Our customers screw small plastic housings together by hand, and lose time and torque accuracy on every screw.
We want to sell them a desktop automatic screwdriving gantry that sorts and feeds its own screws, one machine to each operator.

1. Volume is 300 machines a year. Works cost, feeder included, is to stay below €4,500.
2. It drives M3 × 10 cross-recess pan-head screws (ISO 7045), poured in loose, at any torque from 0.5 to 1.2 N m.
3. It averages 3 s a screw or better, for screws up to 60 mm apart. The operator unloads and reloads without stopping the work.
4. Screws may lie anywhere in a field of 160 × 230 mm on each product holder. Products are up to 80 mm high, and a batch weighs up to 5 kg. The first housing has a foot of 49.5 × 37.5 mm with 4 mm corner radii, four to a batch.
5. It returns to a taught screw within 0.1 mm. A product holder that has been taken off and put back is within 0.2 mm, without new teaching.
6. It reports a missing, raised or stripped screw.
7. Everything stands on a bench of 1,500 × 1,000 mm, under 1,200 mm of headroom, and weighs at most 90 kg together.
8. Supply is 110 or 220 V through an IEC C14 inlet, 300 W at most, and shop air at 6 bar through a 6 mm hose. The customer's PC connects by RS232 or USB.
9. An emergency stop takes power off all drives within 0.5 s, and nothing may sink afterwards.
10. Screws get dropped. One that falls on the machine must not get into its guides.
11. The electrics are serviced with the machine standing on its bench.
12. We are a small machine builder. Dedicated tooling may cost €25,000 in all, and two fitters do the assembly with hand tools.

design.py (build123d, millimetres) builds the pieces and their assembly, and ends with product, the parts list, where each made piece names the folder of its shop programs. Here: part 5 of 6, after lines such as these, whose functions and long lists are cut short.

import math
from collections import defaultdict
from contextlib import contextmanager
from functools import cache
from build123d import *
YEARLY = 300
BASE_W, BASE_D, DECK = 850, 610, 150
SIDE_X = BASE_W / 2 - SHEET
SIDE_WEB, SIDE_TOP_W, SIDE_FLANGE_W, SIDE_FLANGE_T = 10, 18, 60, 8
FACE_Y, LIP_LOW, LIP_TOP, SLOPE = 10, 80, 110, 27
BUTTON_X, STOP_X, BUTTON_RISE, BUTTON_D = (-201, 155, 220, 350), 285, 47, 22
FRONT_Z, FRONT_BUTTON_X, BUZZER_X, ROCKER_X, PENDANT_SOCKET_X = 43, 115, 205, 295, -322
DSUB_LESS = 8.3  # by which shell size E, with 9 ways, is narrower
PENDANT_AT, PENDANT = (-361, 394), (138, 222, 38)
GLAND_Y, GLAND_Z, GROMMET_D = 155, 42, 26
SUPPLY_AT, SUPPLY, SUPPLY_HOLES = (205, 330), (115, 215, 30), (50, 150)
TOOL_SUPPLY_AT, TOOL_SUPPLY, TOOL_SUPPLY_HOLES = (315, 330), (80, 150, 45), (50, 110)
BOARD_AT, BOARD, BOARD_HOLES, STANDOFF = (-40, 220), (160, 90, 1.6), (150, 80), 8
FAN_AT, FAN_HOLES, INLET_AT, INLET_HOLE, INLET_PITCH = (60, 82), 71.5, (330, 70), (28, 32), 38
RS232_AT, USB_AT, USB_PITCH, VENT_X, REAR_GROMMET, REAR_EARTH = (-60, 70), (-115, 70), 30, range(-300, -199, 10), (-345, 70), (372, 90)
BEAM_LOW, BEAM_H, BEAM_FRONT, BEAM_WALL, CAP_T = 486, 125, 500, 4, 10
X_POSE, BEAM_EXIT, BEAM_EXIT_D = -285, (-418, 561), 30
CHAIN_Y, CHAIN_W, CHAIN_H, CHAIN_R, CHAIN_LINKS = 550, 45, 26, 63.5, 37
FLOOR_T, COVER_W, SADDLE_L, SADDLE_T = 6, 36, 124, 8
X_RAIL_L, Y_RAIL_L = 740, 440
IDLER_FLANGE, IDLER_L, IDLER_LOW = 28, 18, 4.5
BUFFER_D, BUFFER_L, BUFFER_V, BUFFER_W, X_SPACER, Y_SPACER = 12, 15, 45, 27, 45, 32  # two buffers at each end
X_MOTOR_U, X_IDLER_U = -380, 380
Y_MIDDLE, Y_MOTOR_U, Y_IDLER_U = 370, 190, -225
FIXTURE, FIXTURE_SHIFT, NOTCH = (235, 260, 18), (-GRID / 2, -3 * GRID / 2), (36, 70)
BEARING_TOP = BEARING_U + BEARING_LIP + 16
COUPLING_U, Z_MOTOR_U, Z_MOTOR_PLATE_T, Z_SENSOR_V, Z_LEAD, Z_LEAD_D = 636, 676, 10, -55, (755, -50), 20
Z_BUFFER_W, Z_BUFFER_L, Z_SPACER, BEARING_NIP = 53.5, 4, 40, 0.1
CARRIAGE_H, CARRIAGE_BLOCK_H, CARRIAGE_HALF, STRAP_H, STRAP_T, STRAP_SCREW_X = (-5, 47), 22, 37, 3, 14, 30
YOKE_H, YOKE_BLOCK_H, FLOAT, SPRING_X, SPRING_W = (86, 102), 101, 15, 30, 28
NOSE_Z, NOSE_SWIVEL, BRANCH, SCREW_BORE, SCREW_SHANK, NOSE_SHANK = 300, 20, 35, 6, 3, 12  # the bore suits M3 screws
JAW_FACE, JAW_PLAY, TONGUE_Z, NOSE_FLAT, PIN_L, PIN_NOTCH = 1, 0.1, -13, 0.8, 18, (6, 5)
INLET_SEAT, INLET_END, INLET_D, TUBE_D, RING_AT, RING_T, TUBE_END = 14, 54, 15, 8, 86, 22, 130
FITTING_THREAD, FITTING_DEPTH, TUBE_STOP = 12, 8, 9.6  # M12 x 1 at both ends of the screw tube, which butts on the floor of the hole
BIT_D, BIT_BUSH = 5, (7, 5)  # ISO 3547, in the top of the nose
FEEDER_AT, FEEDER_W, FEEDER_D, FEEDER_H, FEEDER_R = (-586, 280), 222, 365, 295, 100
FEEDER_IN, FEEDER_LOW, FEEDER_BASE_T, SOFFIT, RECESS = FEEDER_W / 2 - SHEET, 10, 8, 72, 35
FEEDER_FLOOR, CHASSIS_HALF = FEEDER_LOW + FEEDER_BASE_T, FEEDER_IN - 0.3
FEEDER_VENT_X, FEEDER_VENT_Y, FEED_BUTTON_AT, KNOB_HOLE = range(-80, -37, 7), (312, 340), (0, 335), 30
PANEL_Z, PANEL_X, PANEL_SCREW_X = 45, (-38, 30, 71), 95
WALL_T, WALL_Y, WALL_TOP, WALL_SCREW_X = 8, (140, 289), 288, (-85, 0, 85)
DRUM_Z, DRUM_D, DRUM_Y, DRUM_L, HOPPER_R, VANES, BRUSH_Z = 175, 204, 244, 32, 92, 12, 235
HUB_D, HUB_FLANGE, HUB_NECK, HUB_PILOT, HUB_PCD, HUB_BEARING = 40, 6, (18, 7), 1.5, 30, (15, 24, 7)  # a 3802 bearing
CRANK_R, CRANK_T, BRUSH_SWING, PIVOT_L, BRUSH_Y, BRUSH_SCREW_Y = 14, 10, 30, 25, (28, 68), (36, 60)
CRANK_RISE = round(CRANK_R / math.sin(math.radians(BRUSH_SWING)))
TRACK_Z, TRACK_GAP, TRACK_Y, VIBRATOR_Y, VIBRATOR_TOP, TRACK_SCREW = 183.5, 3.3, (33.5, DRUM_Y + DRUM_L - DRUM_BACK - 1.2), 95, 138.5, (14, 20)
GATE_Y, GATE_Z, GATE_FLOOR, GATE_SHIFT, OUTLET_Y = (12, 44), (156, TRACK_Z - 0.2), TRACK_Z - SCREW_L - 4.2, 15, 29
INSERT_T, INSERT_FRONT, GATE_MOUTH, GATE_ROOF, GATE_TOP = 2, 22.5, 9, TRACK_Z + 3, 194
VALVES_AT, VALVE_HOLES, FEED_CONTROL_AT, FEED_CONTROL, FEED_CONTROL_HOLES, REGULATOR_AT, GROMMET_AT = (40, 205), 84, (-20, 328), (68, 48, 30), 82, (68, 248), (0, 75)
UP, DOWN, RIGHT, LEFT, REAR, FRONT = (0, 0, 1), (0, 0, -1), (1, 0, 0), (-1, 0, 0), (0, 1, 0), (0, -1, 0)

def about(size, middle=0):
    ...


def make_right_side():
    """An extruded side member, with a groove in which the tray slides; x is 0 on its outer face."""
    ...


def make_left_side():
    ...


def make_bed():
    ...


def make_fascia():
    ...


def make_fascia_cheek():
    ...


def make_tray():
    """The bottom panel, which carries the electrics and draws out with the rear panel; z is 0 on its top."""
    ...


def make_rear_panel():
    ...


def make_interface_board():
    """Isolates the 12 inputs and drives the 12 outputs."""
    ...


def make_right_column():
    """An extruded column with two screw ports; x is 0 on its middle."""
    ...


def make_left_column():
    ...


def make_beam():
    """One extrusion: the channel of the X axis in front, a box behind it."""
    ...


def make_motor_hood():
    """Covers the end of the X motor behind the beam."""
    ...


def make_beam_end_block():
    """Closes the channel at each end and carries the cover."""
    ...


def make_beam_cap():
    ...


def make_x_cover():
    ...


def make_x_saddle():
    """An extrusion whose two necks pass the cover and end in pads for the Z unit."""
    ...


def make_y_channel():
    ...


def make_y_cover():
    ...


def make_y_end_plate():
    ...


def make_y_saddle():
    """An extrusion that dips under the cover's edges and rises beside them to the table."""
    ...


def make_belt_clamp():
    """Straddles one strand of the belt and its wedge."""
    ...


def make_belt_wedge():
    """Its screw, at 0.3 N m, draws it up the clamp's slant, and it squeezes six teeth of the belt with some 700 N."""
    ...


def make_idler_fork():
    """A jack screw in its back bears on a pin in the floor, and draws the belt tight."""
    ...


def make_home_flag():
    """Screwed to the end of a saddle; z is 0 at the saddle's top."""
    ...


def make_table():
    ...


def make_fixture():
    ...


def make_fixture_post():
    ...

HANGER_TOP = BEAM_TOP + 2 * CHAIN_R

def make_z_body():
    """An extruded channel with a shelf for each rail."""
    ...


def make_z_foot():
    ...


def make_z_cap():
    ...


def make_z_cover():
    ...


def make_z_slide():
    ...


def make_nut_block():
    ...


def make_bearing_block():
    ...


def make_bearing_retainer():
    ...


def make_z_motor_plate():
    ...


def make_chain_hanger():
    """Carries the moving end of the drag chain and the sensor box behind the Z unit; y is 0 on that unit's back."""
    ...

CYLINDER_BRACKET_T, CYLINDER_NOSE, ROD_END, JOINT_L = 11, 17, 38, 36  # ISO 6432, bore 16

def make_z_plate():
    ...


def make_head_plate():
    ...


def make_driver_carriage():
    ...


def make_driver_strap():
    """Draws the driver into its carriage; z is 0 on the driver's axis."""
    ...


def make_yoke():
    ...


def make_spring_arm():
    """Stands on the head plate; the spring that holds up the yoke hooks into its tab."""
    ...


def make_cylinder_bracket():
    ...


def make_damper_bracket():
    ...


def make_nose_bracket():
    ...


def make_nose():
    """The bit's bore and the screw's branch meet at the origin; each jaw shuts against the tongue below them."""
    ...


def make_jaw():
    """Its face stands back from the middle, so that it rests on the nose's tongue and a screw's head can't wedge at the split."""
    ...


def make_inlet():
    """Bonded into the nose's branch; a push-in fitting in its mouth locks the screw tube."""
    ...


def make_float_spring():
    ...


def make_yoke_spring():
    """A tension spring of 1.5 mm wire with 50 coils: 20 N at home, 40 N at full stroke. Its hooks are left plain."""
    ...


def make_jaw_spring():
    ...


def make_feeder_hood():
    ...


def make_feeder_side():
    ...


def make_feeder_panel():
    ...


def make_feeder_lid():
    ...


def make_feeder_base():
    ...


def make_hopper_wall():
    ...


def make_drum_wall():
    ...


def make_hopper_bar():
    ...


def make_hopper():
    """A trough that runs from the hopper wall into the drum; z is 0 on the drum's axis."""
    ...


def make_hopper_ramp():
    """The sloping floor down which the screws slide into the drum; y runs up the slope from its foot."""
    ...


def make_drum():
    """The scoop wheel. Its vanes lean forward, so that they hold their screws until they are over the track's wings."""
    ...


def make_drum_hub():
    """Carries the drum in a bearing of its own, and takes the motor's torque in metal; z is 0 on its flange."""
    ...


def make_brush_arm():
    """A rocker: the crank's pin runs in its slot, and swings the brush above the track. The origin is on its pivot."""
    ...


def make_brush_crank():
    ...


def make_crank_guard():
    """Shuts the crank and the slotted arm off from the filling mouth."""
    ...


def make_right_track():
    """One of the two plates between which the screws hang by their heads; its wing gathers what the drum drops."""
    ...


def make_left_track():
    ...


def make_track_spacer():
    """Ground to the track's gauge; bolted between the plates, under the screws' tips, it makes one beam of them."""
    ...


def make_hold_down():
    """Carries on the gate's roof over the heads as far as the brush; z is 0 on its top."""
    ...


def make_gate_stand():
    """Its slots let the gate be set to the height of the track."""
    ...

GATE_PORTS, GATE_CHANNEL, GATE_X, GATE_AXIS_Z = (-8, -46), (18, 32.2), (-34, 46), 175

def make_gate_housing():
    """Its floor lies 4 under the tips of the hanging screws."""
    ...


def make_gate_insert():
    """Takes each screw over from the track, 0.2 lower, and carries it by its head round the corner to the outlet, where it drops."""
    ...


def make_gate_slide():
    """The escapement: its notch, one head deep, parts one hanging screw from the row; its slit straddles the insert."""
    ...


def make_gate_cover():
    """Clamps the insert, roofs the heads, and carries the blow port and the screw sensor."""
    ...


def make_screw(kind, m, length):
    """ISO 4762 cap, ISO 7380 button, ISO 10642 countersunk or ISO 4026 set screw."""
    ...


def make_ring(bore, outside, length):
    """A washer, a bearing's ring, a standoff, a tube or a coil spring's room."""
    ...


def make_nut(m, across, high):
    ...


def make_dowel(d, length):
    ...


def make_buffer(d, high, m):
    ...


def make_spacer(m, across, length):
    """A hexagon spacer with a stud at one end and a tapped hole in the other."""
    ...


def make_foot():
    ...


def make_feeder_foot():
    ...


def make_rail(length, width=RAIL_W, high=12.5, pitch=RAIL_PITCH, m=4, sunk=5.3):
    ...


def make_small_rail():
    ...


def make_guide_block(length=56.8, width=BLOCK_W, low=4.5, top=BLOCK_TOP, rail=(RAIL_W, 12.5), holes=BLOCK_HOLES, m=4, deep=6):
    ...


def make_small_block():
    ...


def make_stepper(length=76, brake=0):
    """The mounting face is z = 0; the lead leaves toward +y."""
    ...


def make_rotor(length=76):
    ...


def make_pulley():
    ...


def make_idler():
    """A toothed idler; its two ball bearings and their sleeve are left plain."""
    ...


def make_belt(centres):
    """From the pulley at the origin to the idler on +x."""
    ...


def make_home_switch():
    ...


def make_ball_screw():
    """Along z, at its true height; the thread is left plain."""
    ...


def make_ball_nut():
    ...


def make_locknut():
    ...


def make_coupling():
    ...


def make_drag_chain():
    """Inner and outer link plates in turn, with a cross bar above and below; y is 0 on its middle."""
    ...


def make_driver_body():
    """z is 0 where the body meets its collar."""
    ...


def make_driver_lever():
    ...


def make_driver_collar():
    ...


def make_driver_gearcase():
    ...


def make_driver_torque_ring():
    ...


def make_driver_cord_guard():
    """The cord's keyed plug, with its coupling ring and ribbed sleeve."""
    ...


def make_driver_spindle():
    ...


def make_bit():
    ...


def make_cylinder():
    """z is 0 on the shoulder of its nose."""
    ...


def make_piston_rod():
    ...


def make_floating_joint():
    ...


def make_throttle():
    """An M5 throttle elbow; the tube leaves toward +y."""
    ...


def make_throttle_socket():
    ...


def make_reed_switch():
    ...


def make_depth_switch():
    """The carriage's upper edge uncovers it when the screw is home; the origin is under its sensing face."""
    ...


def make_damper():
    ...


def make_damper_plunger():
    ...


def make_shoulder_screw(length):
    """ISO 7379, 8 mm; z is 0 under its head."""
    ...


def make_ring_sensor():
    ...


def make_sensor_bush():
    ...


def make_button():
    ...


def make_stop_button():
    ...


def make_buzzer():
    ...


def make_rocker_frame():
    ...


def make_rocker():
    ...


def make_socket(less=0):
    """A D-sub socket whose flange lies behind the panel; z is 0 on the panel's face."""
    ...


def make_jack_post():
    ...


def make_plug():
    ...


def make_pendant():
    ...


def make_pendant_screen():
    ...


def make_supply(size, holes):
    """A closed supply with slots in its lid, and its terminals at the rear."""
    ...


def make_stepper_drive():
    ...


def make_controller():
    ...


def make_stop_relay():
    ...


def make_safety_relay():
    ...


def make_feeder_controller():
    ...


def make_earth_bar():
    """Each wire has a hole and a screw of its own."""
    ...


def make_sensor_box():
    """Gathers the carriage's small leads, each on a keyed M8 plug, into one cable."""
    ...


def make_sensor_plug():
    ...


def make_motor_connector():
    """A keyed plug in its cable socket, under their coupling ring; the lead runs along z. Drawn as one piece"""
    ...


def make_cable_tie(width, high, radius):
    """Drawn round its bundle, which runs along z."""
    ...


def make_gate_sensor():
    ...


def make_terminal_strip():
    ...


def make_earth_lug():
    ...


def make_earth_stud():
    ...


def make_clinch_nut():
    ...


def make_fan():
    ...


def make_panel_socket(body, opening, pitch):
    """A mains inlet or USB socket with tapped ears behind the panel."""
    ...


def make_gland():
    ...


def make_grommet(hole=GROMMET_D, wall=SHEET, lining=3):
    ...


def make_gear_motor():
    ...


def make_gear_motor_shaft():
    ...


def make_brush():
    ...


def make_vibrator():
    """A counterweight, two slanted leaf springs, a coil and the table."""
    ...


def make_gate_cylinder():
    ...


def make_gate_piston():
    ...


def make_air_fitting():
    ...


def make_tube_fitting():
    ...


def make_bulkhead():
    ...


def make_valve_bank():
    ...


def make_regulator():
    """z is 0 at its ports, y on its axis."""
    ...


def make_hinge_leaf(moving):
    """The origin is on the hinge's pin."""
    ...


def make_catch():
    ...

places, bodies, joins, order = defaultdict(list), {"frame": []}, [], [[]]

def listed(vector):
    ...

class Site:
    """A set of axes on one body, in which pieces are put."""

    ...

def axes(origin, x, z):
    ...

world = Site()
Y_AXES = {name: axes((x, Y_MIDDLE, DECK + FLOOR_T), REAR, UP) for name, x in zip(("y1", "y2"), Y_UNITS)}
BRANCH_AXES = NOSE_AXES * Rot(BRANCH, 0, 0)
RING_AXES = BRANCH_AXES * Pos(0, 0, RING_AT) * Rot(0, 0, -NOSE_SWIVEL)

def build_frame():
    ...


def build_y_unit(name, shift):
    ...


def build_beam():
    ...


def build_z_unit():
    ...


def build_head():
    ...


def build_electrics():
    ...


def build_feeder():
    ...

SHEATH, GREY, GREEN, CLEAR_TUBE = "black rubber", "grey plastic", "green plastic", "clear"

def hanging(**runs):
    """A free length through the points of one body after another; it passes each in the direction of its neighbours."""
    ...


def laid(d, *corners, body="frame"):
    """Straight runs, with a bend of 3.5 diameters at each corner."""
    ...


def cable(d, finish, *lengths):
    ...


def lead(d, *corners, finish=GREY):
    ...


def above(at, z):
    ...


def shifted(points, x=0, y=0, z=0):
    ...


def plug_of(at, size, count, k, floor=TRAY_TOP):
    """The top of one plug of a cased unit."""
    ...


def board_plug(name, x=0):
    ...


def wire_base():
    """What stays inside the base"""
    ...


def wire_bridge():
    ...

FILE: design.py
def wire_feeder():
    """Its leads and air lines."""
    here = lambda *points: shifted(points, *FEEDER_AT)
    plug = lambda k: plug_of(FEED_CONTROL_AT, FEED_CONTROL, 3, k, FEEDER_FLOOR)
    socket, air, fuse = PANEL_X
    lead(5, *here((socket, RECESS + 12, PANEL_Z), (socket, 75, PANEL_Z), (-52, 130, 55), (-52, 300, 55), (-48, 306, 100), above(plug(0), 100), plug(0)))
    lead(3, *here((socket + 6, RECESS + 12, PANEL_Z), (socket + 6, 62, PANEL_Z), (socket + 6, 62, 72), (fuse, 82, 72), (fuse, 82, PANEL_Z), (fuse, RECESS + 26, PANEL_Z)))
    lead(3, *here((fuse + 5, RECESS + 26, PANEL_Z), (fuse + 5, 100, PANEL_Z), (76, 135, 68), (76, 300, 68), above(plug(2), 68), plug(2)))
    lead(4, *here(plug(1), above(plug(1), 74), (-46, 300, 68), (-46, 135, 66), (-46, VIBRATOR_Y, 90), (-17, VIBRATOR_Y, 90)))
    lead(4, *here(plug(1), above(plug(1), 76), (-60, 300, 70), (-60, 110, 70), (-60, 100, BRUSH_Z + CRANK_RISE), (-16.5, 100, BRUSH_Z + CRANK_RISE)))
    lead(4, *here(plug(1), above(plug(1), 100), (-40, 340, 130), (-40, 340, DRUM_Z), (-16.5, 340, DRUM_Z)))
    sensor, button = (0, OUTLET_Y, GATE_ROOF + 36), (*FEED_BUTTON_AT, FEEDER_H - 32)
    lead(3, *here(sensor, above(sensor, 238), (-68, 100, 238), (-68, 105, 66), (-68, 300, 66), (-54, 312, 104), above(plug(0), 104), plug(0)))
    lead(3, *here(button, above(button, 240), (-50, 346, 210), (-50, 346, 110), above(plug(0), 80), plug(0)))
    for k, x in enumerate(about(40, VALVES_AT[0]) + (VALVES_AT[0],)):
        lead(3, *here(plug(2), above(plug(2), 72 + 4 * k), (x, 300, 54), (x, VALVES_AT[1] + 58, 54)))
    port_y, port_z = WALL_Y[1] + WALL_T + 40, REGULATOR_AT[1] - 20
    lead(6, *here((air, RECESS + 16, PANEL_Z), (air, 70, PANEL_Z), (80, 115, 48), (80, 300, 48), (84, port_y, 48), (84, port_y, port_z)), finish=CLEAR_TUBE)
    lead(6, *here((52, port_y, port_z), (52, port_y, 42), (50, 284, 42), (50, 265, 29), (50, VALVES_AT[1] + 28, 29)), finish=CLEAR_TUBE)
    manifold = lambda x: [(x, VALVES_AT[1] - 28, 29), (x, 165, 29), (x, 152, 46), (x, 118, 46)]
    blow = GATE_TOP + 7.5
    lead(6, *here(*manifold(54), (54, 112, blow), (GATE_SHIFT, 82, blow), (GATE_SHIFT, OUTLET_Y + 14, blow)), finish=CLEAR_TUBE)
    for x, port in zip((34, 42), GATE_PORTS):
        lead(4, *here(*manifold(x), (x, 78, 180 + x), (GATE_X[0] + port, 82, 180 + x), (GATE_X[0] + port, 58, GATE_AXIS_Z), (GATE_X[0] + port, sum(GATE_CHANNEL) / 2 + 9, GATE_AXIS_Z)), finish=CLEAR_TUBE)

    plug_at, air_at = here((socket, RECESS - 50, PANEL_Z), (air, RECESS - 15, PANEL_Z))
    cable(8, SHEATH, laid(8, board_plug("feeder"), above(board_plug("feeder"), 58), (-300, GLAND_Y - 10, 58), (-375, GLAND_Y, GLAND_Z), (-SIDE_X - 26, GLAND_Y, GLAND_Z)),
          hanging(frame=[(-472, 162, 39), (-510, 188, 30), (-552, 204, 32), (-602, 212, 42), (plug_at[0], 242, PANEL_Z), plug_at]))
    cable(6, SHEATH, hanging(frame=[air_at, (air_at[0] - 2, 280, 42), (-561, 252, 26), (-535, 234, 18), (-490, 250, 58), (-458, 310, 125), (-448, 380, 187), (-460, 462, 278), (-486, 512, 305), (-530, 580, 311),
                                    (-579, 645, 319), (-590, 690, 270), (-600, 730, 80), (-610, 800, 3)]))  # shop air


def wire_screw_tube():
    """The screw tube from the feeder's outlet to the nose, and the ring sensor's lead, which is tied to it; their arch hangs from a cross bar of the drag chain."""
    branch, ring = Site(BRANCH_AXES), Site(RING_AXES)
    (outlet,) = shifted([(GATE_SHIFT, OUTLET_Y, GATE_Z[0] + TUBE_STOP)], *FEEDER_AT)
    loop = [outlet, above(outlet, 130), (outlet[0], outlet[1] - 4, 72), (-590, 298, 24), (-630, 270, 6), (-685, 240, 4), (-762, 215, 20), (-815, 215, 112), (-794, 250, 206), (-752, 330, 269), (-669, 480, 319), (-598, 600, 337),
            (-566, 690, 335), (-596, 765, 290), (-620, 800, 150), (-540, 790, 20), (-400, 785, 12), (-338, 765, 110)]
    arch, last = (-20, CHAIN_Y, HANGER_TOP - TUBE_D / 2), [branch.point(0, 0, TUBE_END + 30), branch.point(0, 0, TUBE_END)]
    together = {"frame": [(-340, 755, 240), (-356, 742, 318), (-386, 712, 354), (-393, 675, 326), (-357, 666, 276), (-281, 670, 229), (-175, 670, 193), (-98, 670, 193), (-35, 670, 240)],  # behind the tables' reach
                "x": [(11, 665, 352), (30, 655, 458), (19, 635, 629), (0, 605, 716), arch, (-42, 495, 728), (-58, 440, 705), (-96, 385, 652)], "z": [(-162, 300, 557), (-220, 262, 478)]}
    tube, wire, ties = defaultdict(list, frame=loop), defaultdict(list), (1, 3, 7, 9, 11, 15, 17, 18)
    for k, (body, at, way) in enumerate(hanging(**together)):
        point, way, side = Vector(at), Vector(way), Vector((0, 1, -1) if body == "frame" else RIGHT)
        beside = (side - way * side.dot(way)).normalized()
        marks = [point + way * step for step in (about(20) if k in ties or tuple(at) == arch else [0])]  # both run straight through a tie
        tube[body] += marks
        wire[body] += [mark + beside * (TUBE_D / 2 + 2) for mark in marks]
        if k in ties:
            Site(axes(point + beside * 2, beside, way), body).put("Cable tie", in_place="tied")
    Site(axes(arch, LEFT, REAR) * Pos(0, 1.3, 0), "x").put("Chain tie", in_place="tied")
    cable(TUBE_D, CLEAR_TUBE, hanging(frame=tube["frame"], x=tube["x"], z=tube["z"] + last))
    coil = [ring.point(61, 0, RING_T / 2), ring.point(72, 0, RING_T / 2 + 7), (-178, 305, 386), (-183, 303, 408), (-208, 298, 426), (-219, 288, 466), (-203, 284, 485), (-184, 288, 462), (-196, 280, 436), (-218, 264, 446)]
    x, z = REAR_GROMMET
    cable(4, SHEATH, hanging(z=coil + wire["z"][::-1], x=wire["x"][::-1], frame=[*wire["frame"][::-1], (x + 8, 725, 130), (x, 665, z + 6)]),
          laid(4, (x, BASE_D + 10, z), (x, 540, z), (-345, 470, 66), (-345, 330, 66), above(board_plug("ring"), 66), board_plug("ring")))


def wire_pendant():
    front, z = PENDANT_AT[1] - PENDANT[1] / 2 - 38, DECK + PENDANT[2] / 2
    cable(8, SHEATH, hanging(frame=[(PENDANT_SOCKET_X, FACE_Y - 50, FRONT_Z), (PENDANT_SOCKET_X - 2, -62, 48), (-352, -88, 56), (-388, -74, 80), (-402, -38, 114), (-405, 70, 160), (-388, 140, 158), (-352, 196, 156),
                                    (-312, 180, 155), (-284, 110, 156), (-262, 44, 153), (-300, 8, 143), (-346, 26, 156), (-361, 98, 168), (PENDANT_AT[0], 200, z), (PENDANT_AT[0], front, z)]))


def made(name, material, finish):
    return {"folder": name.lower().replace(" ", "_").replace("-", "_"), "material": material, "finish": finish}


def bought(name, finish, grams=None, shape=None, male=(), **words):
    """A bought piece; its tapped holes are read from its shape, and male lists (d, pitch, from z, to z)."""
    threads = [{"male": False, "d": h["d"], "pitch": h["pitch"], "from": listed(h["at"]), "to": listed(Vector(h["at"]) - Vector(h["out"]) * h["depth"])} for h in (shape.holes if shape else []) if h["kind"] == "tap"]
    threads += [{"male": d > 0, "d": abs(d), "pitch": pitch, "from": [0, 0, start], "to": [0, 0, end]} for d, pitch, start, end in male]
    return {"bought": name, "finish": finish, **({"grams": grams} if grams else {}), **({"threads": threads} if threads else {}), **words}


if __name__ == "__main__":
    build_frame()
    for unit, shift in zip(Y_AXES, FIXTURE_SHIFT):
        build_y_unit(unit, shift)
    build_beam()
    build_z_unit()
    build_head()
    build_electrics()
    build_feeder()
    for wire in (wire_base, wire_bridge, wire_feeder, wire_screw_tube, wire_pendant):
        wire()

    assembly = Compound(children=[
        *[at * make_bed() for at in places["Bed"]],  # Bed
        *[at * make_dowel(4, 12) for at in places["Dowel 4x12"]],  # Dowel 4x12
        *[at * make_left_side() for at in places["Left side"]],  # Left side
        *[at * make_right_side() for at in places["Right side"]],  # Right side
        *[at * make_ring(5.3, 10, 1) for at in places["Washer M5"]],  # Washer M5
        *[at * make_screw("Cap", 5, 14) for at in places["Cap screw M5x14"]],  # Cap screw M5x14
        *[at * make_grommet(GROMMET_D, SIDE_WEB, 2) for at in places["Side grommet"]],  # Side grommet
        *[at * make_ring(4.3, 8, 0.5) for at in places["Toothed washer"]],  # Toothed washer
        *[at * make_earth_lug() for at in places["Earth lug"]],  # Earth lug
        *[at * make_screw("Button", 4, 8) for at in places["Button screw M4x8"]],  # Button screw M4x8
        *[at * make_dowel(6, 14) for at in places["Dowel 6x14"]],  # Dowel 6x14
        *[at * make_left_column() for at in places["Left column"]],  # Left column
        *[at * make_screw("Cap", 8, 16) for at in places["Cap screw M8x16"]],  # Cap screw M8x16
        *[at * make_right_column() for at in places["Right column"]],  # Right column
        *[at * make_gland() for at in places["Cable gland"]],  # Cable gland
        *[at * make_y_channel() for at in places["Y channel"]],  # Y channel
        *[at * make_rail(Y_RAIL_L) for at in places["Y rail"]],  # Y rail
        *[at * make_guide_block() for at in places["Guide block"]],  # Guide block
        *[at * make_screw("Cap", 4, 12) for at in places["Cap screw M4x12"]],  # Cap screw M4x12
        *[at * make_stepper() for at in places["Stepper"]],  # Stepper
        *[at * make_rotor() for at in places["Stepper rotor"]],  # Stepper rotor
        *[at * make_pulley() for at in places["Pulley"]],  # Pulley
        *[at * make_screw("Set", 4, 6) for at in places["Set screw M4x6"]],  # Set screw M4x6
        *[at * make_screw("Cap", 4, 10) for at in places["Cap screw M4x10"]],  # Cap screw M4x10
        *[at * make_idler_fork() for at in places["Idler fork"]],  # Idler fork
        *[at * make_idler() for at in places["Idler"]],  # Idler
        *[at * make_ring(5, 8, IDLER_L + 2) for at in places["Idler sleeve"]],  # Idler sleeve
        *[at * make_dowel(5, 30) for at in places["Dowel 5x30"]],  # Dowel 5x30
        *[at * make_screw("Set", 3, 4) for at in places["Set screw M3x4"]],  # Set screw M3x4
        *[at * make_ring(4.3, 9, 0.8) for at in places["Washer M4"]],  # Washer M4
        *[at * make_belt(Y_MOTOR_U - Y_IDLER_U) for at in places["Y belt"]],  # Y belt
        *[at * make_home_switch() for at in places["Home switch"]],  # Home switch
        *[at * make_screw("Button", 3, 8) for at in places["Button screw M3x8"]],  # Button screw M3x8
        *[at * make_y_saddle() for at in places["Y saddle"]],  # Y saddle
        *[at * make_belt_clamp() for at in places["Belt clamp"]],  # Belt clamp
        *[at * make_belt_wedge() for at in places["Belt wedge"]],  # Belt wedge
        *[at * make_home_flag() for at in places["Home flag"]],  # Home flag
        *[at * make_screw("Button", 3, 6) for at in places["Button screw M3x6"]],  # Button screw M3x6
        *[at * make_screw("Cap", 4, 8) for at in places["Cap screw M4x8"]],  # Cap screw M4x8
        *[at * make_screw("Cap", 4, 14) for at in places["Cap screw M4x14"]],  # Cap screw M4x14
        *[at * make_y_cover() for at in places["Y cover"]],  # Y cover
        *[at * make_y_end_plate() for at in places["Y end plate"]],  # Y end plate
        *[at * make_spacer(4, 7, Y_SPACER) for at in places["Y spacer"]],  # Y spacer
        *[at * make_buffer(BUFFER_D, BUFFER_L, 4) for at in places["Buffer"]],  # Buffer
        *[at * make_screw("Cap", 3, 12) for at in places["Cap screw M3x12"]],  # Cap screw M3x12
        *[at * make_table() for at in places["Table"]],  # Table
        *[at * make_dowel(5, 16) for at in places["Dowel 5x16"]],  # Dowel 5x16
        *[at * make_fixture() for at in places["Fixture"]],  # Fixture
        *[at * make_fixture_post() for at in places["Fixture post"]],  # Fixture post
        *[at * make_screw("Cap", 5, 16) for at in places["Cap screw M5x16"]],  # Cap screw M5x16
        *[at * make_beam() for at in places["Beam"]],  # Beam
        *[at * make_grommet(GROMMET_D, BEAM_WALL, 2) for at in places["Riser grommet"]],  # Riser grommet
        *[at * make_grommet(BEAM_EXIT_D, BEAM_WALL) for at in places["Beam grommet"]],  # Beam grommet
        *[at * make_screw("Cap", 8, 20) for at in places["Cap screw M8x20"]],  # Cap screw M8x20
        *[at * make_rail(X_RAIL_L) for at in places["X rail"]],  # X rail
        *[at * make_belt(X_IDLER_U - X_MOTOR_U) for at in places["X belt"]],  # X belt
        *[at * make_x_saddle() for at in places["X saddle"]],  # X saddle
        *[at * make_motor_hood() for at in places["Motor hood"]],  # Motor hood
        *[at * make_screw("Button", 3, 5) for at in places["Button screw M3x5"]],  # Button screw M3x5
        *[at * make_beam_end_block() for at in places["Beam end block"]],  # Beam end block
        *[at * make_spacer(4, 7, X_SPACER) for at in places["X spacer"]],  # X spacer
        *[at * make_beam_cap() for at in places["Beam cap"]],  # Beam cap
        *[at * make_x_cover() for at in places["X cover"]],  # X cover
        *[at * make_z_body() for at in places["Z body"]],  # Z body
        *[at * make_grommet(Z_LEAD_D, FLOOR_T) for at in places["Z grommet"]],  # Z grommet
        *[at * make_small_rail() for at in places["Small rail"]],  # Small rail
        *[at * make_small_block() for at in places["Small block"]],  # Small block
        *[at * make_screw("Cap", 3, 10) for at in places["Cap screw M3x10"]],  # Cap screw M3x10
        *[at * make_ball_screw() for at in places["Ball screw"]],  # Ball screw
        *[at * make_ball_nut() for at in places["Ball nut"]],  # Ball nut
        *[at * make_nut_block() for at in places["Nut block"]],  # Nut block
        *[at * make_screw("Cap", 4, 16) for at in places["Cap screw M4x16"]],  # Cap screw M4x16
        *[at * make_bearing_block() for at in places["Bearing block"]],  # Bearing block
        *[at * make_ring(12, 17.5, 8) for at in places["Thrust bearing inner"]],  # Thrust bearing inner
        *[at * make_ring(18, 28, 8) for at in places["Thrust bearing outer"]],  # Thrust bearing outer
        *[at * make_bearing_retainer() for at in places["Bearing retainer"]],  # Bearing retainer
        *[at * make_locknut() for at in places["Locknut"]],  # Locknut
        *[at * make_coupling() for at in places["Coupling"]],  # Coupling
        *[at * make_z_motor_plate() for at in places["Z motor plate"]],  # Z motor plate
        *[at * make_buffer(8, Z_BUFFER_L, 3) for at in places["Small buffer"]],  # Small buffer
        *[at * make_stepper(56, 39) for at in places["Z stepper"]],  # Z stepper
        *[at * make_rotor(56) for at in places["Z stepper rotor"]],  # Z stepper rotor
        *[at * make_screw("Countersunk", 4, 12) for at in places["Countersunk screw M4x12"]],  # Countersunk screw M4x12
        *[at * make_ring(10, 15.1, 8) for at in places["Tail bearing inner"]],  # Tail bearing inner
        *[at * make_ring(15.6, 26, 8) for at in places["Tail bearing outer"]],  # Tail bearing outer
        *[at * make_z_foot() for at in places["Z foot"]],  # Z foot
        *[at * make_spacer(3, 5.5, Z_SPACER) for at in places["Z spacer"]],  # Z spacer
        *[at * make_screw("Cap", 4, 18) for at in places["Cap screw M4x18"]],  # Cap screw M4x18
        *[at * make_z_slide() for at in places["Z slide"]],  # Z slide
        *[at * make_screw("Cap", 3, 8) for at in places["Cap screw M3x8"]],  # Cap screw M3x8
        *[at * make_z_cap() for at in places["Z cap"]],  # Z cap
        *[at * make_z_cover() for at in places["Z cover"]],  # Z cover
        *[at * make_chain_hanger() for at in places["Chain hanger"]],  # Chain hanger
        *[at * make_drag_chain() for at in places["Drag chain"]],  # Drag chain
        *[at * make_screw("Button", 4, 10) for at in places["Button screw M4x10"]],  # Button screw M4x10
        *[at * make_nut(4, 7, 3.2) for at in places["Nut M4"]],  # Nut M4
        *[at * make_sensor_box() for at in places["Sensor box"]],  # Sensor box
        *[at * make_sensor_plug() for at in places["Sensor plug"]],  # Sensor plug
        *[at * make_z_plate() for at in places["Z plate"]],  # Z plate
        *[at * make_damper_bracket() for at in places["Damper bracket"]],  # Damper bracket
        *[at * make_screw("Cap", 5, 12) for at in places["Cap screw M5x12"]],  # Cap screw M5x12
        *[at * make_head_plate() for at in places["Head plate"]],  # Head plate
        *[at * make_dowel(4, 16) for at in places["Dowel 4x16"]],  # Dowel 4x16
        *[at * make_depth_switch() for at in places["Depth switch"]],  # Depth switch
        *[at * make_driver_carriage() for at in places["Driver carriage"]],  # Driver carriage
        *[at * make_screw("Cap", 3, 6) for at in places["Cap screw M3x6"]],  # Cap screw M3x6
        *[at * make_yoke() for at in places["Yoke"]],  # Yoke
        *[at * make_float_spring() for at in places["Float spring"]],  # Float spring
        *[at * make_spring_arm() for at in places["Spring arm"]],  # Spring arm
        *[at * make_yoke_spring() for at in places["Yoke spring"]],  # Yoke spring
        *[at * make_shoulder_screw(YOKE_H[1] - CARRIAGE_H[1]) for at in places["Spring post"]],  # Spring post
        *[at * make_cylinder_bracket() for at in places["Cylinder bracket"]],  # Cylinder bracket
        *[at * make_cylinder() for at in places["Cylinder"]],  # Cylinder
        *[at * make_piston_rod() for at in places["Piston rod"]],  # Piston rod
        *[at * make_nut(16, 22, 6) for at in places["Cylinder nut"]],  # Cylinder nut
        *[at * make_nut(6, 10, 3) for at in places["Thin nut M6"]],  # Thin nut M6
        *[at * make_floating_joint() for at in places["Floating joint"]],  # Floating joint
        *[at * make_throttle() for at in places["Throttle"]],  # Throttle
        *[at * make_throttle_socket() for at in places["Throttle socket"]],  # Throttle socket
        *[at * make_reed_switch() for at in places["Reed switch"]],  # Reed switch
        *[at * make_damper() for at in places["Damper"]],  # Damper
        *[at * make_damper_plunger() for at in places["Damper plunger"]],  # Damper plunger
        *[at * make_nut(10, 16, 5) for at in places["Thin nut M10"]],  # Thin nut M10
        *[at * make_driver_body() for at in places["Driver body"]],  # Driver body
        *[at * make_driver_lever() for at in places["Driver lever"]],  # Driver lever
        *[at * make_driver_collar() for at in places["Driver collar"]],  # Driver collar
        *[at * make_driver_gearcase() for at in places["Driver gearcase"]],  # Driver gearcase
        *[at * make_driver_torque_ring() for at in places["Driver torque ring"]],  # Driver torque ring
        *[at * make_driver_cord_guard() for at in places["Driver cord guard"]],  # Driver cord guard
        *[at * make_driver_spindle() for at in places["Driver spindle"]],  # Driver spindle

        *[at * make_driver_strap() for at in places["Driver strap"]],  # Driver strap
        *[at * make_bit() for at in places["Bit"]],  # Bit
        *[at * make_nose_bracket() for at in places["Nose bracket"]],  # Nose bracket
        *[at * make_nose() for at in places["Nose"]],  # Nose
        *[at * make_ring(BIT_D + 0.06, *BIT_BUSH) for at in places["Bit bush"]],  # Bit bush
        *[at * make_jaw_spring() for at in places["Jaw spring"]],  # Jaw spring
        *[at * make_jaw() for at in places["Jaw"]],  # Jaw
        *[at * make_dowel(2.04, PIN_L) for at in places["Jaw pin"]],  # Jaw pin
        *[at * make_inlet() for at in places["Inlet"]],  # Inlet
        *[at * make_screw("Set", 5, 10) for at in places["Set screw M5x10"]],  # Set screw M5x10
        *[at * make_ring(SCREW_BORE, TUBE_D, TUBE_END - INLET_END + TUBE_STOP) for at in places["Sensor tube"]],  # Sensor tube
        *[at * make_sensor_bush() for at in places["Sensor bush"]],  # Sensor bush
        *[at * make_ring_sensor() for at in places["Ring sensor"]],  # Ring sensor
        *[at * make_tray() for at in places["Tray"]],  # Tray
        *[at * make_ring(3, 4.2, STANDOFF) for at in places["Standoff"]],  # Standoff
        *[at * make_clinch_nut() for at in places["Clinch nut"]],  # Clinch nut
        *[at * make_supply(SUPPLY, SUPPLY_HOLES) for at in places["Supply"]],  # Supply
        *[at * make_supply(TOOL_SUPPLY, TOOL_SUPPLY_HOLES) for at in places["Driver supply"]],  # Driver supply
        *[at * make_controller() for at in places["Controller"]],  # Controller
        *[at * make_stop_relay() for at in places["Stop relay"]],  # Stop relay
        *[at * make_safety_relay() for at in places["Safety relay"]],  # Safety relay
        *[at * make_terminal_strip() for at in places["Terminal strip"]],  # Terminal strip
        *[at * make_stepper_drive() for at in places["Stepper drive"]],  # Stepper drive
        *[at * make_interface_board() for at in places["Interface board"]],  # Interface board
        *[at * make_earth_stud() for at in places["Earth stud"]],  # Earth stud
        *[at * make_earth_bar() for at in places["Earth bar"]],  # Earth bar
        *[at * make_foot() for at in places["Foot"]],  # Foot
        *[at * make_fascia() for at in places["Fascia"]],  # Fascia
        *[at * make_fascia_cheek() for at in places["Fascia cheek"]],  # Fascia cheek
        *[at * make_button() for at in places["Button"]],  # Button
        *[at * make_nut(BUTTON_D, 25, 4) for at in places["Panel nut"]],  # Panel nut
        *[at * make_stop_button() for at in places["Stop button"]],  # Stop button
        *[at * make_buzzer() for at in places["Buzzer"]],  # Buzzer
        *[at * make_rocker_frame() for at in places["Rocker frame"]],  # Rocker frame
        *[at * make_rocker() for at in places["Rocker"]],  # Rocker
        *[at * make_socket() for at in places["D-sub socket"]],  # D-sub socket
        *[at * make_jack_post() for at in places["Jack post"]],  # Jack post
        *[at * make_rear_panel() for at in places["Rear panel"]],  # Rear panel
        *[at * make_grommet() for at in places["Grommet"]],  # Grommet
        *[at * make_fan() for at in places["Fan"]],  # Fan
        *[at * make_panel_socket((27.6, 31.6, 30), (23, 17), INLET_PITCH) for at in places["Mains inlet"]],  # Mains inlet
        *[at * make_panel_socket((12, 11, 28), (8.5, 7.8), USB_PITCH) for at in places["USB socket"]],  # USB socket
        *[at * make_socket(DSUB_LESS) for at in places["RS232 socket"]],  # RS232 socket
        *[at * make_plug() for at in places["D-sub plug"]],  # D-sub plug
        *[at * make_pendant() for at in places["Pendant"]],  # Pendant
        *[at * make_pendant_screen() for at in places["Pendant screen"]],  # Pendant screen
        *[at * make_feeder_base() for at in places["Feeder base"]],  # Feeder base
        *[at * make_feeder_foot() for at in places["Feeder foot"]],  # Feeder foot
        *[at * make_valve_bank() for at in places["Valve bank"]],  # Valve bank
        *[at * make_feeder_controller() for at in places["Feeder controller"]],  # Feeder controller
        *[at * make_vibrator() for at in places["Vibrator"]],  # Vibrator
        *[at * make_drum_wall() for at in places["Drum wall"]],  # Drum wall
        *[at * make_gear_motor() for at in places["Gear motor"]],  # Gear motor
        *[at * make_gear_motor_shaft() for at in places["Gear motor shaft"]],  # Gear motor shaft
        *[at * make_gear_motor() for at in places["Drum motor"]],  # Drum motor
        *[at * make_gear_motor_shaft() for at in places["Drum motor shaft"]],  # Drum motor shaft
        *[at * make_screw("Button", 3, 12) for at in places["Button screw M3x12"]],  # Button screw M3x12
        *[at * make_regulator() for at in places["Regulator"]],  # Regulator
        *[at * make_drum_hub() for at in places["Drum hub"]],  # Drum hub
        *[at * make_ring(HUB_BEARING[0], 18.2, HUB_BEARING[2]) for at in places["Drum bearing inner"]],  # Drum bearing inner
        *[at * make_ring(18.7, *HUB_BEARING[1:]) for at in places["Drum bearing outer"]],  # Drum bearing outer
        *[at * make_drum() for at in places["Drum"]],  # Drum
        *[at * make_screw("Countersunk", 3, 8) for at in places["Countersunk screw M3x8"]],  # Countersunk screw M3x8
        *[at * make_screw("Set", 4, 8) for at in places["Set screw M4x8"]],  # Set screw M4x8
        *[at * make_hopper() for at in places["Hopper"]],  # Hopper
        *[at * make_hopper_ramp() for at in places["Hopper ramp"]],  # Hopper ramp
        *[at * make_hopper_bar() for at in places["Hopper bar"]],  # Hopper bar
        *[at * make_hopper_wall() for at in places["Hopper wall"]],  # Hopper wall
        *[at * make_track_spacer() for at in places["Track spacer"]],  # Track spacer
        *[at * make_right_track() for at in places["Right track"]],  # Right track
        *[at * make_left_track() for at in places["Left track"]],  # Left track
        *[at * make_brush_crank() for at in places["Brush crank"]],  # Brush crank
        *[at * make_brush_arm() for at in places["Brush arm"]],  # Brush arm
        *[at * make_brush() for at in places["Brush"]],  # Brush
        *[at * make_screw("Cap", 3, 14) for at in places["Cap screw M3x14"]],  # Cap screw M3x14
        *[at * make_shoulder_screw(PIVOT_L) for at in places["Brush pivot"]],  # Brush pivot
        *[at * make_crank_guard() for at in places["Crank guard"]],  # Crank guard
        *[at * make_gate_housing() for at in places["Gate housing"]],  # Gate housing
        *[at * make_tube_fitting() for at in places["Tube fitting"]],  # Tube fitting
        *[at * make_gate_slide() for at in places["Gate slide"]],  # Gate slide
        *[at * make_nut(4, 7, 2.2) for at in places["Thin nut M4"]],  # Thin nut M4
        *[at * make_gate_cylinder() for at in places["Gate cylinder"]],  # Gate cylinder
        *[at * make_gate_piston() for at in places["Gate piston"]],  # Gate piston
        *[at * make_air_fitting() for at in places["Air fitting"]],  # Air fitting
        *[at * make_gate_insert() for at in places["Gate insert"]],  # Gate insert
        *[at * make_gate_stand() for at in places["Gate stand"]],  # Gate stand
        *[at * make_gate_cover() for at in places["Gate cover"]],  # Gate cover
        *[at * make_hold_down() for at in places["Hold-down"]],  # Hold-down
        *[at * make_screw("Cap", 3, 18) for at in places["Cap screw M3x18"]],  # Cap screw M3x18
        *[at * make_gate_sensor() for at in places["Gate sensor"]],  # Gate sensor
        *[at * make_nut(5, 8, 2.5) for at in places["Sensor nut"]],  # Sensor nut
        *[at * make_feeder_panel() for at in places["Feeder panel"]],  # Feeder panel
        *[at * make_bulkhead() for at in places["Air inlet"]],  # Air inlet
        *[at * make_nut(14, 17, 4) for at in places["Air inlet nut"]],  # Air inlet nut
        *[at * make_buzzer() for at in places["Fuse holder"]],  # Fuse holder
        *[at * make_feeder_hood() for at in places["Feeder hood"]],  # Feeder hood
        *[at * make_feeder_side() for at in places["Feeder side"]],  # Feeder side
        *[at * make_catch() for at in places["Lid catch"]],  # Lid catch
        *[at * make_nut(3, 5.5, 2.4) for at in places["Nut M3"]],  # Nut M3
        *[at * make_feeder_lid() for at in places["Feeder lid"]],  # Feeder lid
        *[at * make_hinge_leaf(False) for at in places["Hinge leaf"]],  # Hinge leaf
        *[at * make_hinge_leaf(True) for at in places["Hinge lid leaf"]],  # Hinge lid leaf
        *[at * make_plug() for at in places["Feeder plug"]],  # Feeder plug
        *[at * make_motor_connector() for at in places["Motor connector"]],  # Motor connector
        *[at * make_cable_tie(6.2, 20.2, 3) for at in places["Loom tie"]],  # Loom tie
        *[at * make_cable_tie(20, 11.2, 1) for at in places["Chain tie"]],  # Chain tie
        *[at * make_cable_tie(TUBE_D + 4.2, TUBE_D + 0.2, TUBE_D / 2) for at in places["Cable tie"]],  # Cable tie
    ])

    PALE, WHITE, BLACK = "#dedfdf anodised", "#ececea paint", "black plastic"
    GUIDE, SMALL_GUIDE = "linear guide, size 15 rail with EGH15CA blocks", "linear guide, size 12 rail with MGN12H blocks"
    STEPPER, BRAKE_STEPPER = "stepper motor NEMA 23, 2 N m, 3 A", "stepper motor NEMA 23, 1.2 N m, 3 A, with a 24 V power-off brake"
    BALL_SCREW, DAMPER = "ball screw 16 x 20 with flanged nut", "hydraulic shock absorber M10, stroke 8, with end stop"
    CYLINDER, GATE_CYLINDER = "air cylinder ISO 6432, bore 16, stroke 125", "air cylinder, bore 10, stroke 15"
    THROTTLE, RING_SENSOR = "throttle elbow M5 for a 6 mm tube", "inductive ring sensor 24 V NPN"
    DRIVER = "in-line electric screwdriver 32 V 55 W: DC motor, planetary gears, shut-off clutch and quick chuck, 0.2 to 2 N m, 1000 rpm, with its plug-in cord"
    ROCKER, PENDANT_NAME = "rocker switch, 2 poles, 250 V 16 A", "teach pendant 24 V with a 320 x 240 screen"
    GEAR_MOTOR, DRUM_MOTOR, HINGE = "gear motor 37 mm, 24 V 4 W, 20 rpm", "gear motor 37 mm, 24 V 2 W, 5 rpm", "cranked butt hinge 38 mm"
    IDLER, DRUM_BEARING = "toothed idler pulley HTD 5M, 16 teeth, for a 15 mm belt, on two ball bearings, bore 5", "double-row ball bearing 3802, 15 x 24 x 7, sealed"
    MADE = {
        ("aluminium 6063-T6", PALE): ["Left side", "Right side", "Left column", "Right column", "Beam", "Y channel", "Y cover", "Y saddle", "X saddle", "Z body", "Z slide"],
        ("aluminium 6061-T6", PALE): ["Bed", "Y end plate", "Table", "Beam end block", "Beam cap", "Z foot", "Z cap", "Z plate", "Head plate", "Driver carriage", "Driver strap", "Yoke", "Cylinder bracket", "Damper bracket", "Nose bracket", "Feeder base"],
        ("aluminium 6061-T6", "aluminium"): ["Idler fork", "Belt clamp", "Belt wedge", "Nut block", "Bearing block", "Bearing retainer", "Z motor plate", "Hopper wall", "Drum wall", "Hopper bar", "Brush crank", "Drum hub", "Gate stand"],
        ("aluminium 6061-T6", "#55575a anodised"): ["Gate housing", "Gate cover"],
        ("aluminium 5052-H32", PALE): ["X cover", "Z cover"],
        ("steel DC01", WHITE): ["Fascia", "Fascia cheek", "Rear panel", "Motor hood", "Chain hanger", "Spring arm", "Feeder hood", "Feeder side", "Feeder panel"],
        ("galvanised steel DX51D", "zinc steel"): ["Tray", "Home flag"],
        ("stainless steel 304", "stainless steel"): ["Hopper", "Hopper ramp", "Right track", "Left track", "Track spacer", "Hold-down", "Crank guard"],
        ("stainless steel 303", "stainless steel"): ["Fixture post", "Nose", "Inlet"],
        ("tool steel O1", "steel"): ["Jaw", "Gate slide"],
        ("stainless steel 304", "steel"): ["Jaw spring"],
        ("spring steel", "blackened steel"): ["Float spring", "Yoke spring", "Gate insert"],
        ("phenolic laminate", "#d98218 plastic"): ["Fixture"],
        ("acetal (POM)", "white plastic"): ["Drum", "Brush arm"],
        ("acrylic", "#0c0c0e plastic"): ["Feeder lid"],
        ("FR4", "green plastic"): ["Interface board"],
    }
    SCREW_STANDARDS = {"Cap": "ISO4762", "Button": "ISO7380", "Countersunk": "ISO10642", "Set": "ISO4026"}
    pieces = {name: made(name, *stock) for stock, names in MADE.items() for name in names}
    pieces |= {name: bought(f"{SCREW_STANDARDS[name.split()[0]]} {name.split()[-1]}", "stainless steel") for name in places if " screw M" in name}
    pieces |= {
        "Dowel 6x14": bought("ISO2338 6x14", "steel"),
        "Dowel 5x30": bought("ISO2338 5x30", "steel"),
        "Dowel 5x16": bought("ISO2338 5x16", "steel"),
        "Dowel 4x16": bought("ISO2338 4x16", "steel"),
        "Dowel 4x12": bought("ISO2338 4x12", "steel"),
        "Jaw pin": bought("coiled spring pin ISO 8750 2 x 18", "steel", material="spring steel"),
        "Washer M5": bought("ISO7089 M5", "steel"),
        "Washer M4": bought("ISO7089 M4", "steel"),
        "Nut M3": bought("ISO4032 M3", "steel"),
        "Thin nut M10": bought("ISO4035 M10x1", "blackened steel"),
        "Cylinder nut": bought("cylinder nose nut M16 x 1.5", "steel", 10, male=[(-16, 1.5, 0, 6)]),
        "Thin nut M6": bought("ISO4035 M6", "steel"),
        "Nut M4": bought("ISO4032 M4", "steel"),
        "Clinch nut": bought("CLINCH M3", "zinc steel"),
        "Earth stud": bought("STUD M4x12", "zinc steel"),
        "Standoff": bought("STANDOFF M3x8", "steel"),
        "Cable gland": bought("GLAND M16", BLACK),
        "Foot": bought("rubber foot 40 x 18 with M8 stud", "black rubber", 36, male=[(8, 1.25, 0, 10)]),
        "Feeder foot": bought("rubber foot 22 x 10 with M4 stud", "black rubber", 6, male=[(4, 0.7, 0, 7)]),
        "X spacer": bought("hexagon spacer M4 x 45", "zinc steel", 14, make_spacer(4, 7, X_SPACER), [(4, 0.7, 0, -5)]),
        "Y spacer": bought("hexagon spacer M4 x 32", "zinc steel", 10, make_spacer(4, 7, Y_SPACER), [(4, 0.7, 0, -5)]),
        "Z spacer": bought("hexagon spacer M3 x 40", "zinc steel", 8, make_spacer(3, 5.5, Z_SPACER), [(3, 0.5, 0, -5)]),
        "Buffer": bought("polyurethane buffer 12 x 15 with M4 stud", "black rubber", 3, male=[(4, 0.7, 0, -5)]),
        "Small buffer": bought("polyurethane buffer 8 x 4 with M3 stud", "black rubber", 1, male=[(3, 0.5, 0, -5)]),
        "Y rail": bought(GUIDE, "steel", 550),
        "X rail": bought(GUIDE, "steel", 925),
        "Guide block": bought(GUIDE, "steel", 150, make_guide_block()),
        "Small rail": bought(SMALL_GUIDE, "steel", 143),
        "Small block": bought(SMALL_GUIDE, "steel", 54, make_small_block()),
        "Stepper": bought(STEPPER, "black paint", 780),
        "Stepper rotor": bought(STEPPER, "steel", 270),
        "Z stepper": bought(BRAKE_STEPPER, "black paint", 820),
        "Z stepper rotor": bought(BRAKE_STEPPER, "steel", 180),
        "Pulley": bought("timing pulley HTD 5M, 16 teeth, for a 15 mm belt, bore 8", "aluminium", 26, make_pulley()),
        "Y belt": bought("timing belt HTD 910-5M-15, steel-corded polyurethane", "black rubber", 55, material="rubber"),
        "X belt": bought("timing belt HTD 1600-5M-15, steel-corded polyurethane", "black rubber", 96, material="rubber"),
        "Idler": bought(IDLER, "aluminium", 18),
        "Idler sleeve": bought(IDLER, "steel", 5),
        "Drum bearing inner": bought(DRUM_BEARING, "steel", 4),
        "Drum bearing outer": bought(DRUM_BEARING, "steel", 6),
        "Tail bearing inner": bought("BEARING 6000", "steel"),
        "Tail bearing outer": bought("BEARING 6000", "steel"),
        "Thrust bearing inner": bought("angular contact ball bearing 7001, 12 x 28 x 8", "steel", 7),
        "Thrust bearing outer": bought("angular contact ball bearing 7001, 12 x 28 x 8", "steel", 15),
        "Ball screw": bought(BALL_SCREW, "steel", 330, male=[(12, 1, BEARING_TOP, BEARING_TOP + 13)]),
        "Ball nut": bought(BALL_SCREW, "steel", 280),
        "Locknut": bought("bearing locknut M12 x 1", "blackened steel", 12, male=[(-12, 1, 0, 8)]),
        "Coupling": bought("clamp coupling 25 x 29, bores 8 and 10", "aluminium", 32),
        "Home switch": bought("slotted optical switch 24 V NPN", BLACK, 5),
        "Drag chain": bought("drag chain 18 x 37, nylon, with end brackets", BLACK, 420, material="PA6"),
        "Damper": bought(DAMPER, "blackened steel", 22, male=[(10, 1, -28, 26)]),
        "Damper plunger": bought(DAMPER, "white plastic", 4),
        "Brush pivot": bought("shoulder screw ISO 7379 8 x 25, M6", "blackened steel", 17, male=[(6, 1, -PIVOT_L, -PIVOT_L - 11)]),
        "Spring post": bought("shoulder screw ISO 7379 8 x 55, M6", "blackened steel", 29, male=[(6, 1, -55, -66)]),
        "Cylinder": bought(CYLINDER, "stainless steel", 105, make_cylinder(), [(16, 1.5, 0, -CYLINDER_NOSE)]),
        "Piston rod": bought(CYLINDER, "chrome", 50, male=[(6, 1, -ROD_END, 16 - ROD_END)]),
        "Floating joint": bought("floating joint M6 for a piston rod", "steel", 30, make_floating_joint(), [(6, 1, 0, -8)]),
        "Throttle": bought(THROTTLE, "nickel", 9, male=[(5, 0.8, 0, -3.5)]),
        "Throttle socket": bought(THROTTLE, "#1c1830 plastic", 3),
        "Reed switch": bought("reed switch 24 V with its band clip", "light grey plastic", 2),
        "Driver body": bought(DRIVER, "#86aeee plastic", 420),
        "Driver lever": bought(DRIVER, BLACK, 6),
        "Driver collar": bought(DRIVER, BLACK, 40),
        "Driver gearcase": bought(DRIVER, "steel", 90),
        "Driver torque ring": bought(DRIVER, "blackened steel", 50),
        "Driver cord guard": bought(DRIVER, BLACK, 20),
        "Driver spindle": bought(DRIVER, "steel", 75),
        "Bit": bought("screwdriver bit PH1 x 170, 6.35 hexagon", "steel", 28),
        "Bit bush": bought("wrapped bronze plain bush with a PTFE lining, ISO 3547, 5 x 7 x 5", "bronze", material="phosphor bronze"),
        "Depth switch": bought("flat inductive proximity switch 24 V NPN, range 4 mm", "light grey plastic", 8),
        "Sensor tube": bought("polyurethane screw tube 8 x 6", "clear", 2, material="TPU"),
        "Ring sensor": bought(RING_SENSOR, "#f47a20 plastic", 45),
        "Sensor bush": bought(RING_SENSOR, "black rubber", 10, material="rubber"),
        "Supply": bought("power supply 24 V 200 W, input 110 or 220 V", "aluminium", 660, make_supply(SUPPLY, SUPPLY_HOLES)),
        "Driver supply": bought("screwdriver power supply 32 V 60 W with start input and torque signal", "dark grey paint", 450, make_supply(TOOL_SUPPLY, TOOL_SUPPLY_HOLES)),
        "Controller": bought("four-axis motion controller 24 V 6 W, 12 inputs, 12 outputs, RS232 and USB", "dark grey paint", 420),
        "Stop relay": bought("safety contactor, coil 24 V, 4 poles 16 A, with a mirror contact and an auxiliary contact", "light grey plastic", 200),
        "Safety relay": bought("emergency stop relay 24 V 3 W, two channels, monitored reset, two instant contacts and two delayed by 0.3 s", "#e8c020 plastic", 250),
        "Earth bar": bought("earth bar, 8 ways, a screw to each wire", "brass", 70, material="brass C360"),
        "Sensor box": bought("sensor distribution box 24 V, 5 ports M8, with its 7 mm chain cable", BLACK, 60, make_sensor_box()),
        "Sensor plug": bought("moulded plug M8, 3 pins, 24 V", BLACK, 4, male=[(8, 1, 0, -6)]),
        "Motor connector": bought("in-line plug and socket, round, keyed, 4 poles, 24 V 4 A", BLACK, 18),
        "Cable tie": bought("cable tie 3.6 x 100", BLACK, material="PA6"),
        "Chain tie": bought("cable tie 3.6 x 120", BLACK, material="PA6"),
        "Loom tie": bought("cable tie 3.6 x 100", "white plastic", material="PA6"),
        "Terminal strip": bought("terminal strip, 10 ways, 15 A", BLACK, 60),
        "Stepper drive": bought("microstepping drive DM542, 24 V 4.2 A", "black paint", 230),
        "Earth lug": bought("ring terminal M4 for the earth wire", "brass", material="brass C260"),
        "Button": bought("metal push button 22 mm, 24 V", "stainless steel", 28, male=[(22, 1, 0, -20)]),
        "Stop button": bought("emergency stop button 22 mm, two break contacts", "#d0101c plastic", 40, male=[(22, 1, 0, -16)]),
        "Buzzer": bought("panel buzzer 22 mm, 24 V", BLACK, 14, male=[(22, 1, 0, -20)]),
        "Fuse holder": bought("panel fuse holder 22 mm with a 2 A fuse", BLACK, 14, male=[(22, 1, 0, -20)]),
        "Panel nut": bought("panel nut M22 x 1", "nickel", 5, male=[(-22, 1, 0, 4)]),
        "Rocker frame": bought(ROCKER, BLACK, 14, material="PA6"),
        "Rocker": bought(ROCKER, "#b00812 plastic", 3),
        "D-sub socket": bought("D-sub socket, 15 ways", "steel", 9, make_socket()),
        "RS232 socket": bought("D-sub socket, 9 ways", "steel", 7, make_socket(DSUB_LESS)),
        "Jack post": bought("D-sub jack post M3", "nickel", 1, male=[(3, 0.5, 0, -5.5)]),
        "D-sub plug": bought("D-sub plug, 15 ways, moulded hood", BLACK, 30),
        "Feeder plug": bought("D-sub plug, 15 ways, with hood", "#1a2a48 plastic", 30),
        "Fan": bought("fan 80 x 25, 24 V 2 W", BLACK, 75, make_fan()),
        "Mains inlet": bought("mains inlet IEC C14, 250 V, with a 4 A fuse", BLACK, 25, make_panel_socket((27.6, 31.6, 30), (23, 17), INLET_PITCH)),
        "USB socket": bought("panel USB socket, type B", BLACK, 10, make_panel_socket((12, 11, 28), (8.5, 7.8), USB_PITCH)),
        "Pendant": bought(PENDANT_NAME, "#16161a plastic", 480),
        "Pendant screen": bought(PENDANT_NAME, "#c4d0ec plastic", 40),
        "Valve bank": bought("manifold with three 5/2 solenoid valves, 24 V 2.5 W each, push-in ports and silencers", "aluminium", 420),
        "Feeder controller": bought("feeder controller 24 V for the vibrator, two gear motors and the screw sensor", "dark grey plastic", 110),
        "Vibrator": bought("linear vibrator 24 V 10 W", "dark grey paint", 1400, make_vibrator()),
        "Gear motor": bought(GEAR_MOTOR, "steel", 170, make_gear_motor()),
        "Gear motor shaft": bought(GEAR_MOTOR, "steel", 8),
        "Drum motor": bought(DRUM_MOTOR, "steel", 175, make_gear_motor()),
        "Drum motor shaft": bought(DRUM_MOTOR, "steel", 8),
        "Gate sensor": bought("photoelectric sensor M5 x 0.5, diffuse, 24 V NPN", "stainless steel", 4, male=[(5, 0.5, 0, 26)]),
        "Sensor nut": bought("ISO4035 M5x0.5", "steel"),
        "Regulator": bought("filter regulator, 0.5 to 8 bar, with push-in ports", "dark grey paint", 200),
        "Brush": bought("nylon strip brush 40 mm", BLACK, 8, make_brush()),
        "Gate cylinder": bought(GATE_CYLINDER, "stainless steel", 24, make_gate_cylinder(), [(8, 1, 0, 9)]),
        "Gate piston": bought(GATE_CYLINDER, "chrome", 7, male=[(4, 0.7, 10, 21)]),
        "Air fitting": bought("push-in fitting M5 for a 4 mm tube", "nickel", 3, male=[(5, 0.8, 0, -3)]),
        "Tube fitting": bought("push-in fitting M12 x 1, bored through for an 8 mm tube", "nickel", 14, male=[(12, 1, 0, -6)]),
        "Air inlet": bought("bulkhead push-in fitting M14 for a 6 mm tube", "nickel", 20, male=[(14, 1, 0, -16)]),
        "Air inlet nut": bought("panel nut M14 x 1", "nickel", 4, male=[(-14, 1, 0, 4)]),
        "Grommet": bought("rubber grommet for a 26 mm hole", "black rubber", 4, material="rubber"),
        "Beam grommet": bought("rubber grommet for a 30 mm hole", "black rubber", 4, material="rubber"),
        "Riser grommet": bought("rubber grommet for a 26 mm hole in a thick wall", "black rubber", 3, material="rubber"),
        "Side grommet": bought("rubber grommet for a 26 mm hole in a 10 mm wall", "black rubber", 4, material="rubber"),
        "Z grommet": bought("rubber grommet for a 20 mm hole", "black rubber", 3, material="rubber"),
        "Thin nut M4": bought("ISO4035 M4", "steel"),
        "Toothed washer": bought("toothed lock washer DIN 6797 for M4", "steel", material="spring steel"),
        "Lid catch": bought("lid knob 16 mm with M3 stud", "stainless steel", 7, male=[(3, 0.5, 0, -5)]),
        "Hinge leaf": bought(HINGE, "stainless steel", 10),
        "Hinge lid leaf": bought(HINGE, "stainless steel", 9),
    }

    blow_port, screw_outlet = map(list, shifted([(GATE_SHIFT, OUTLET_Y, z) for z in (GATE_ROOF + 2, GATE_Z[0] + TUBE_STOP + 1.5)], *FEEDER_AT))
    product = {
        "name": "Desktop screwdriving gantry with two tables and a blow feeder",
        "yearly": YEARLY,
        "pieces": pieces,
        "bodies": bodies,
        "joins": joins,
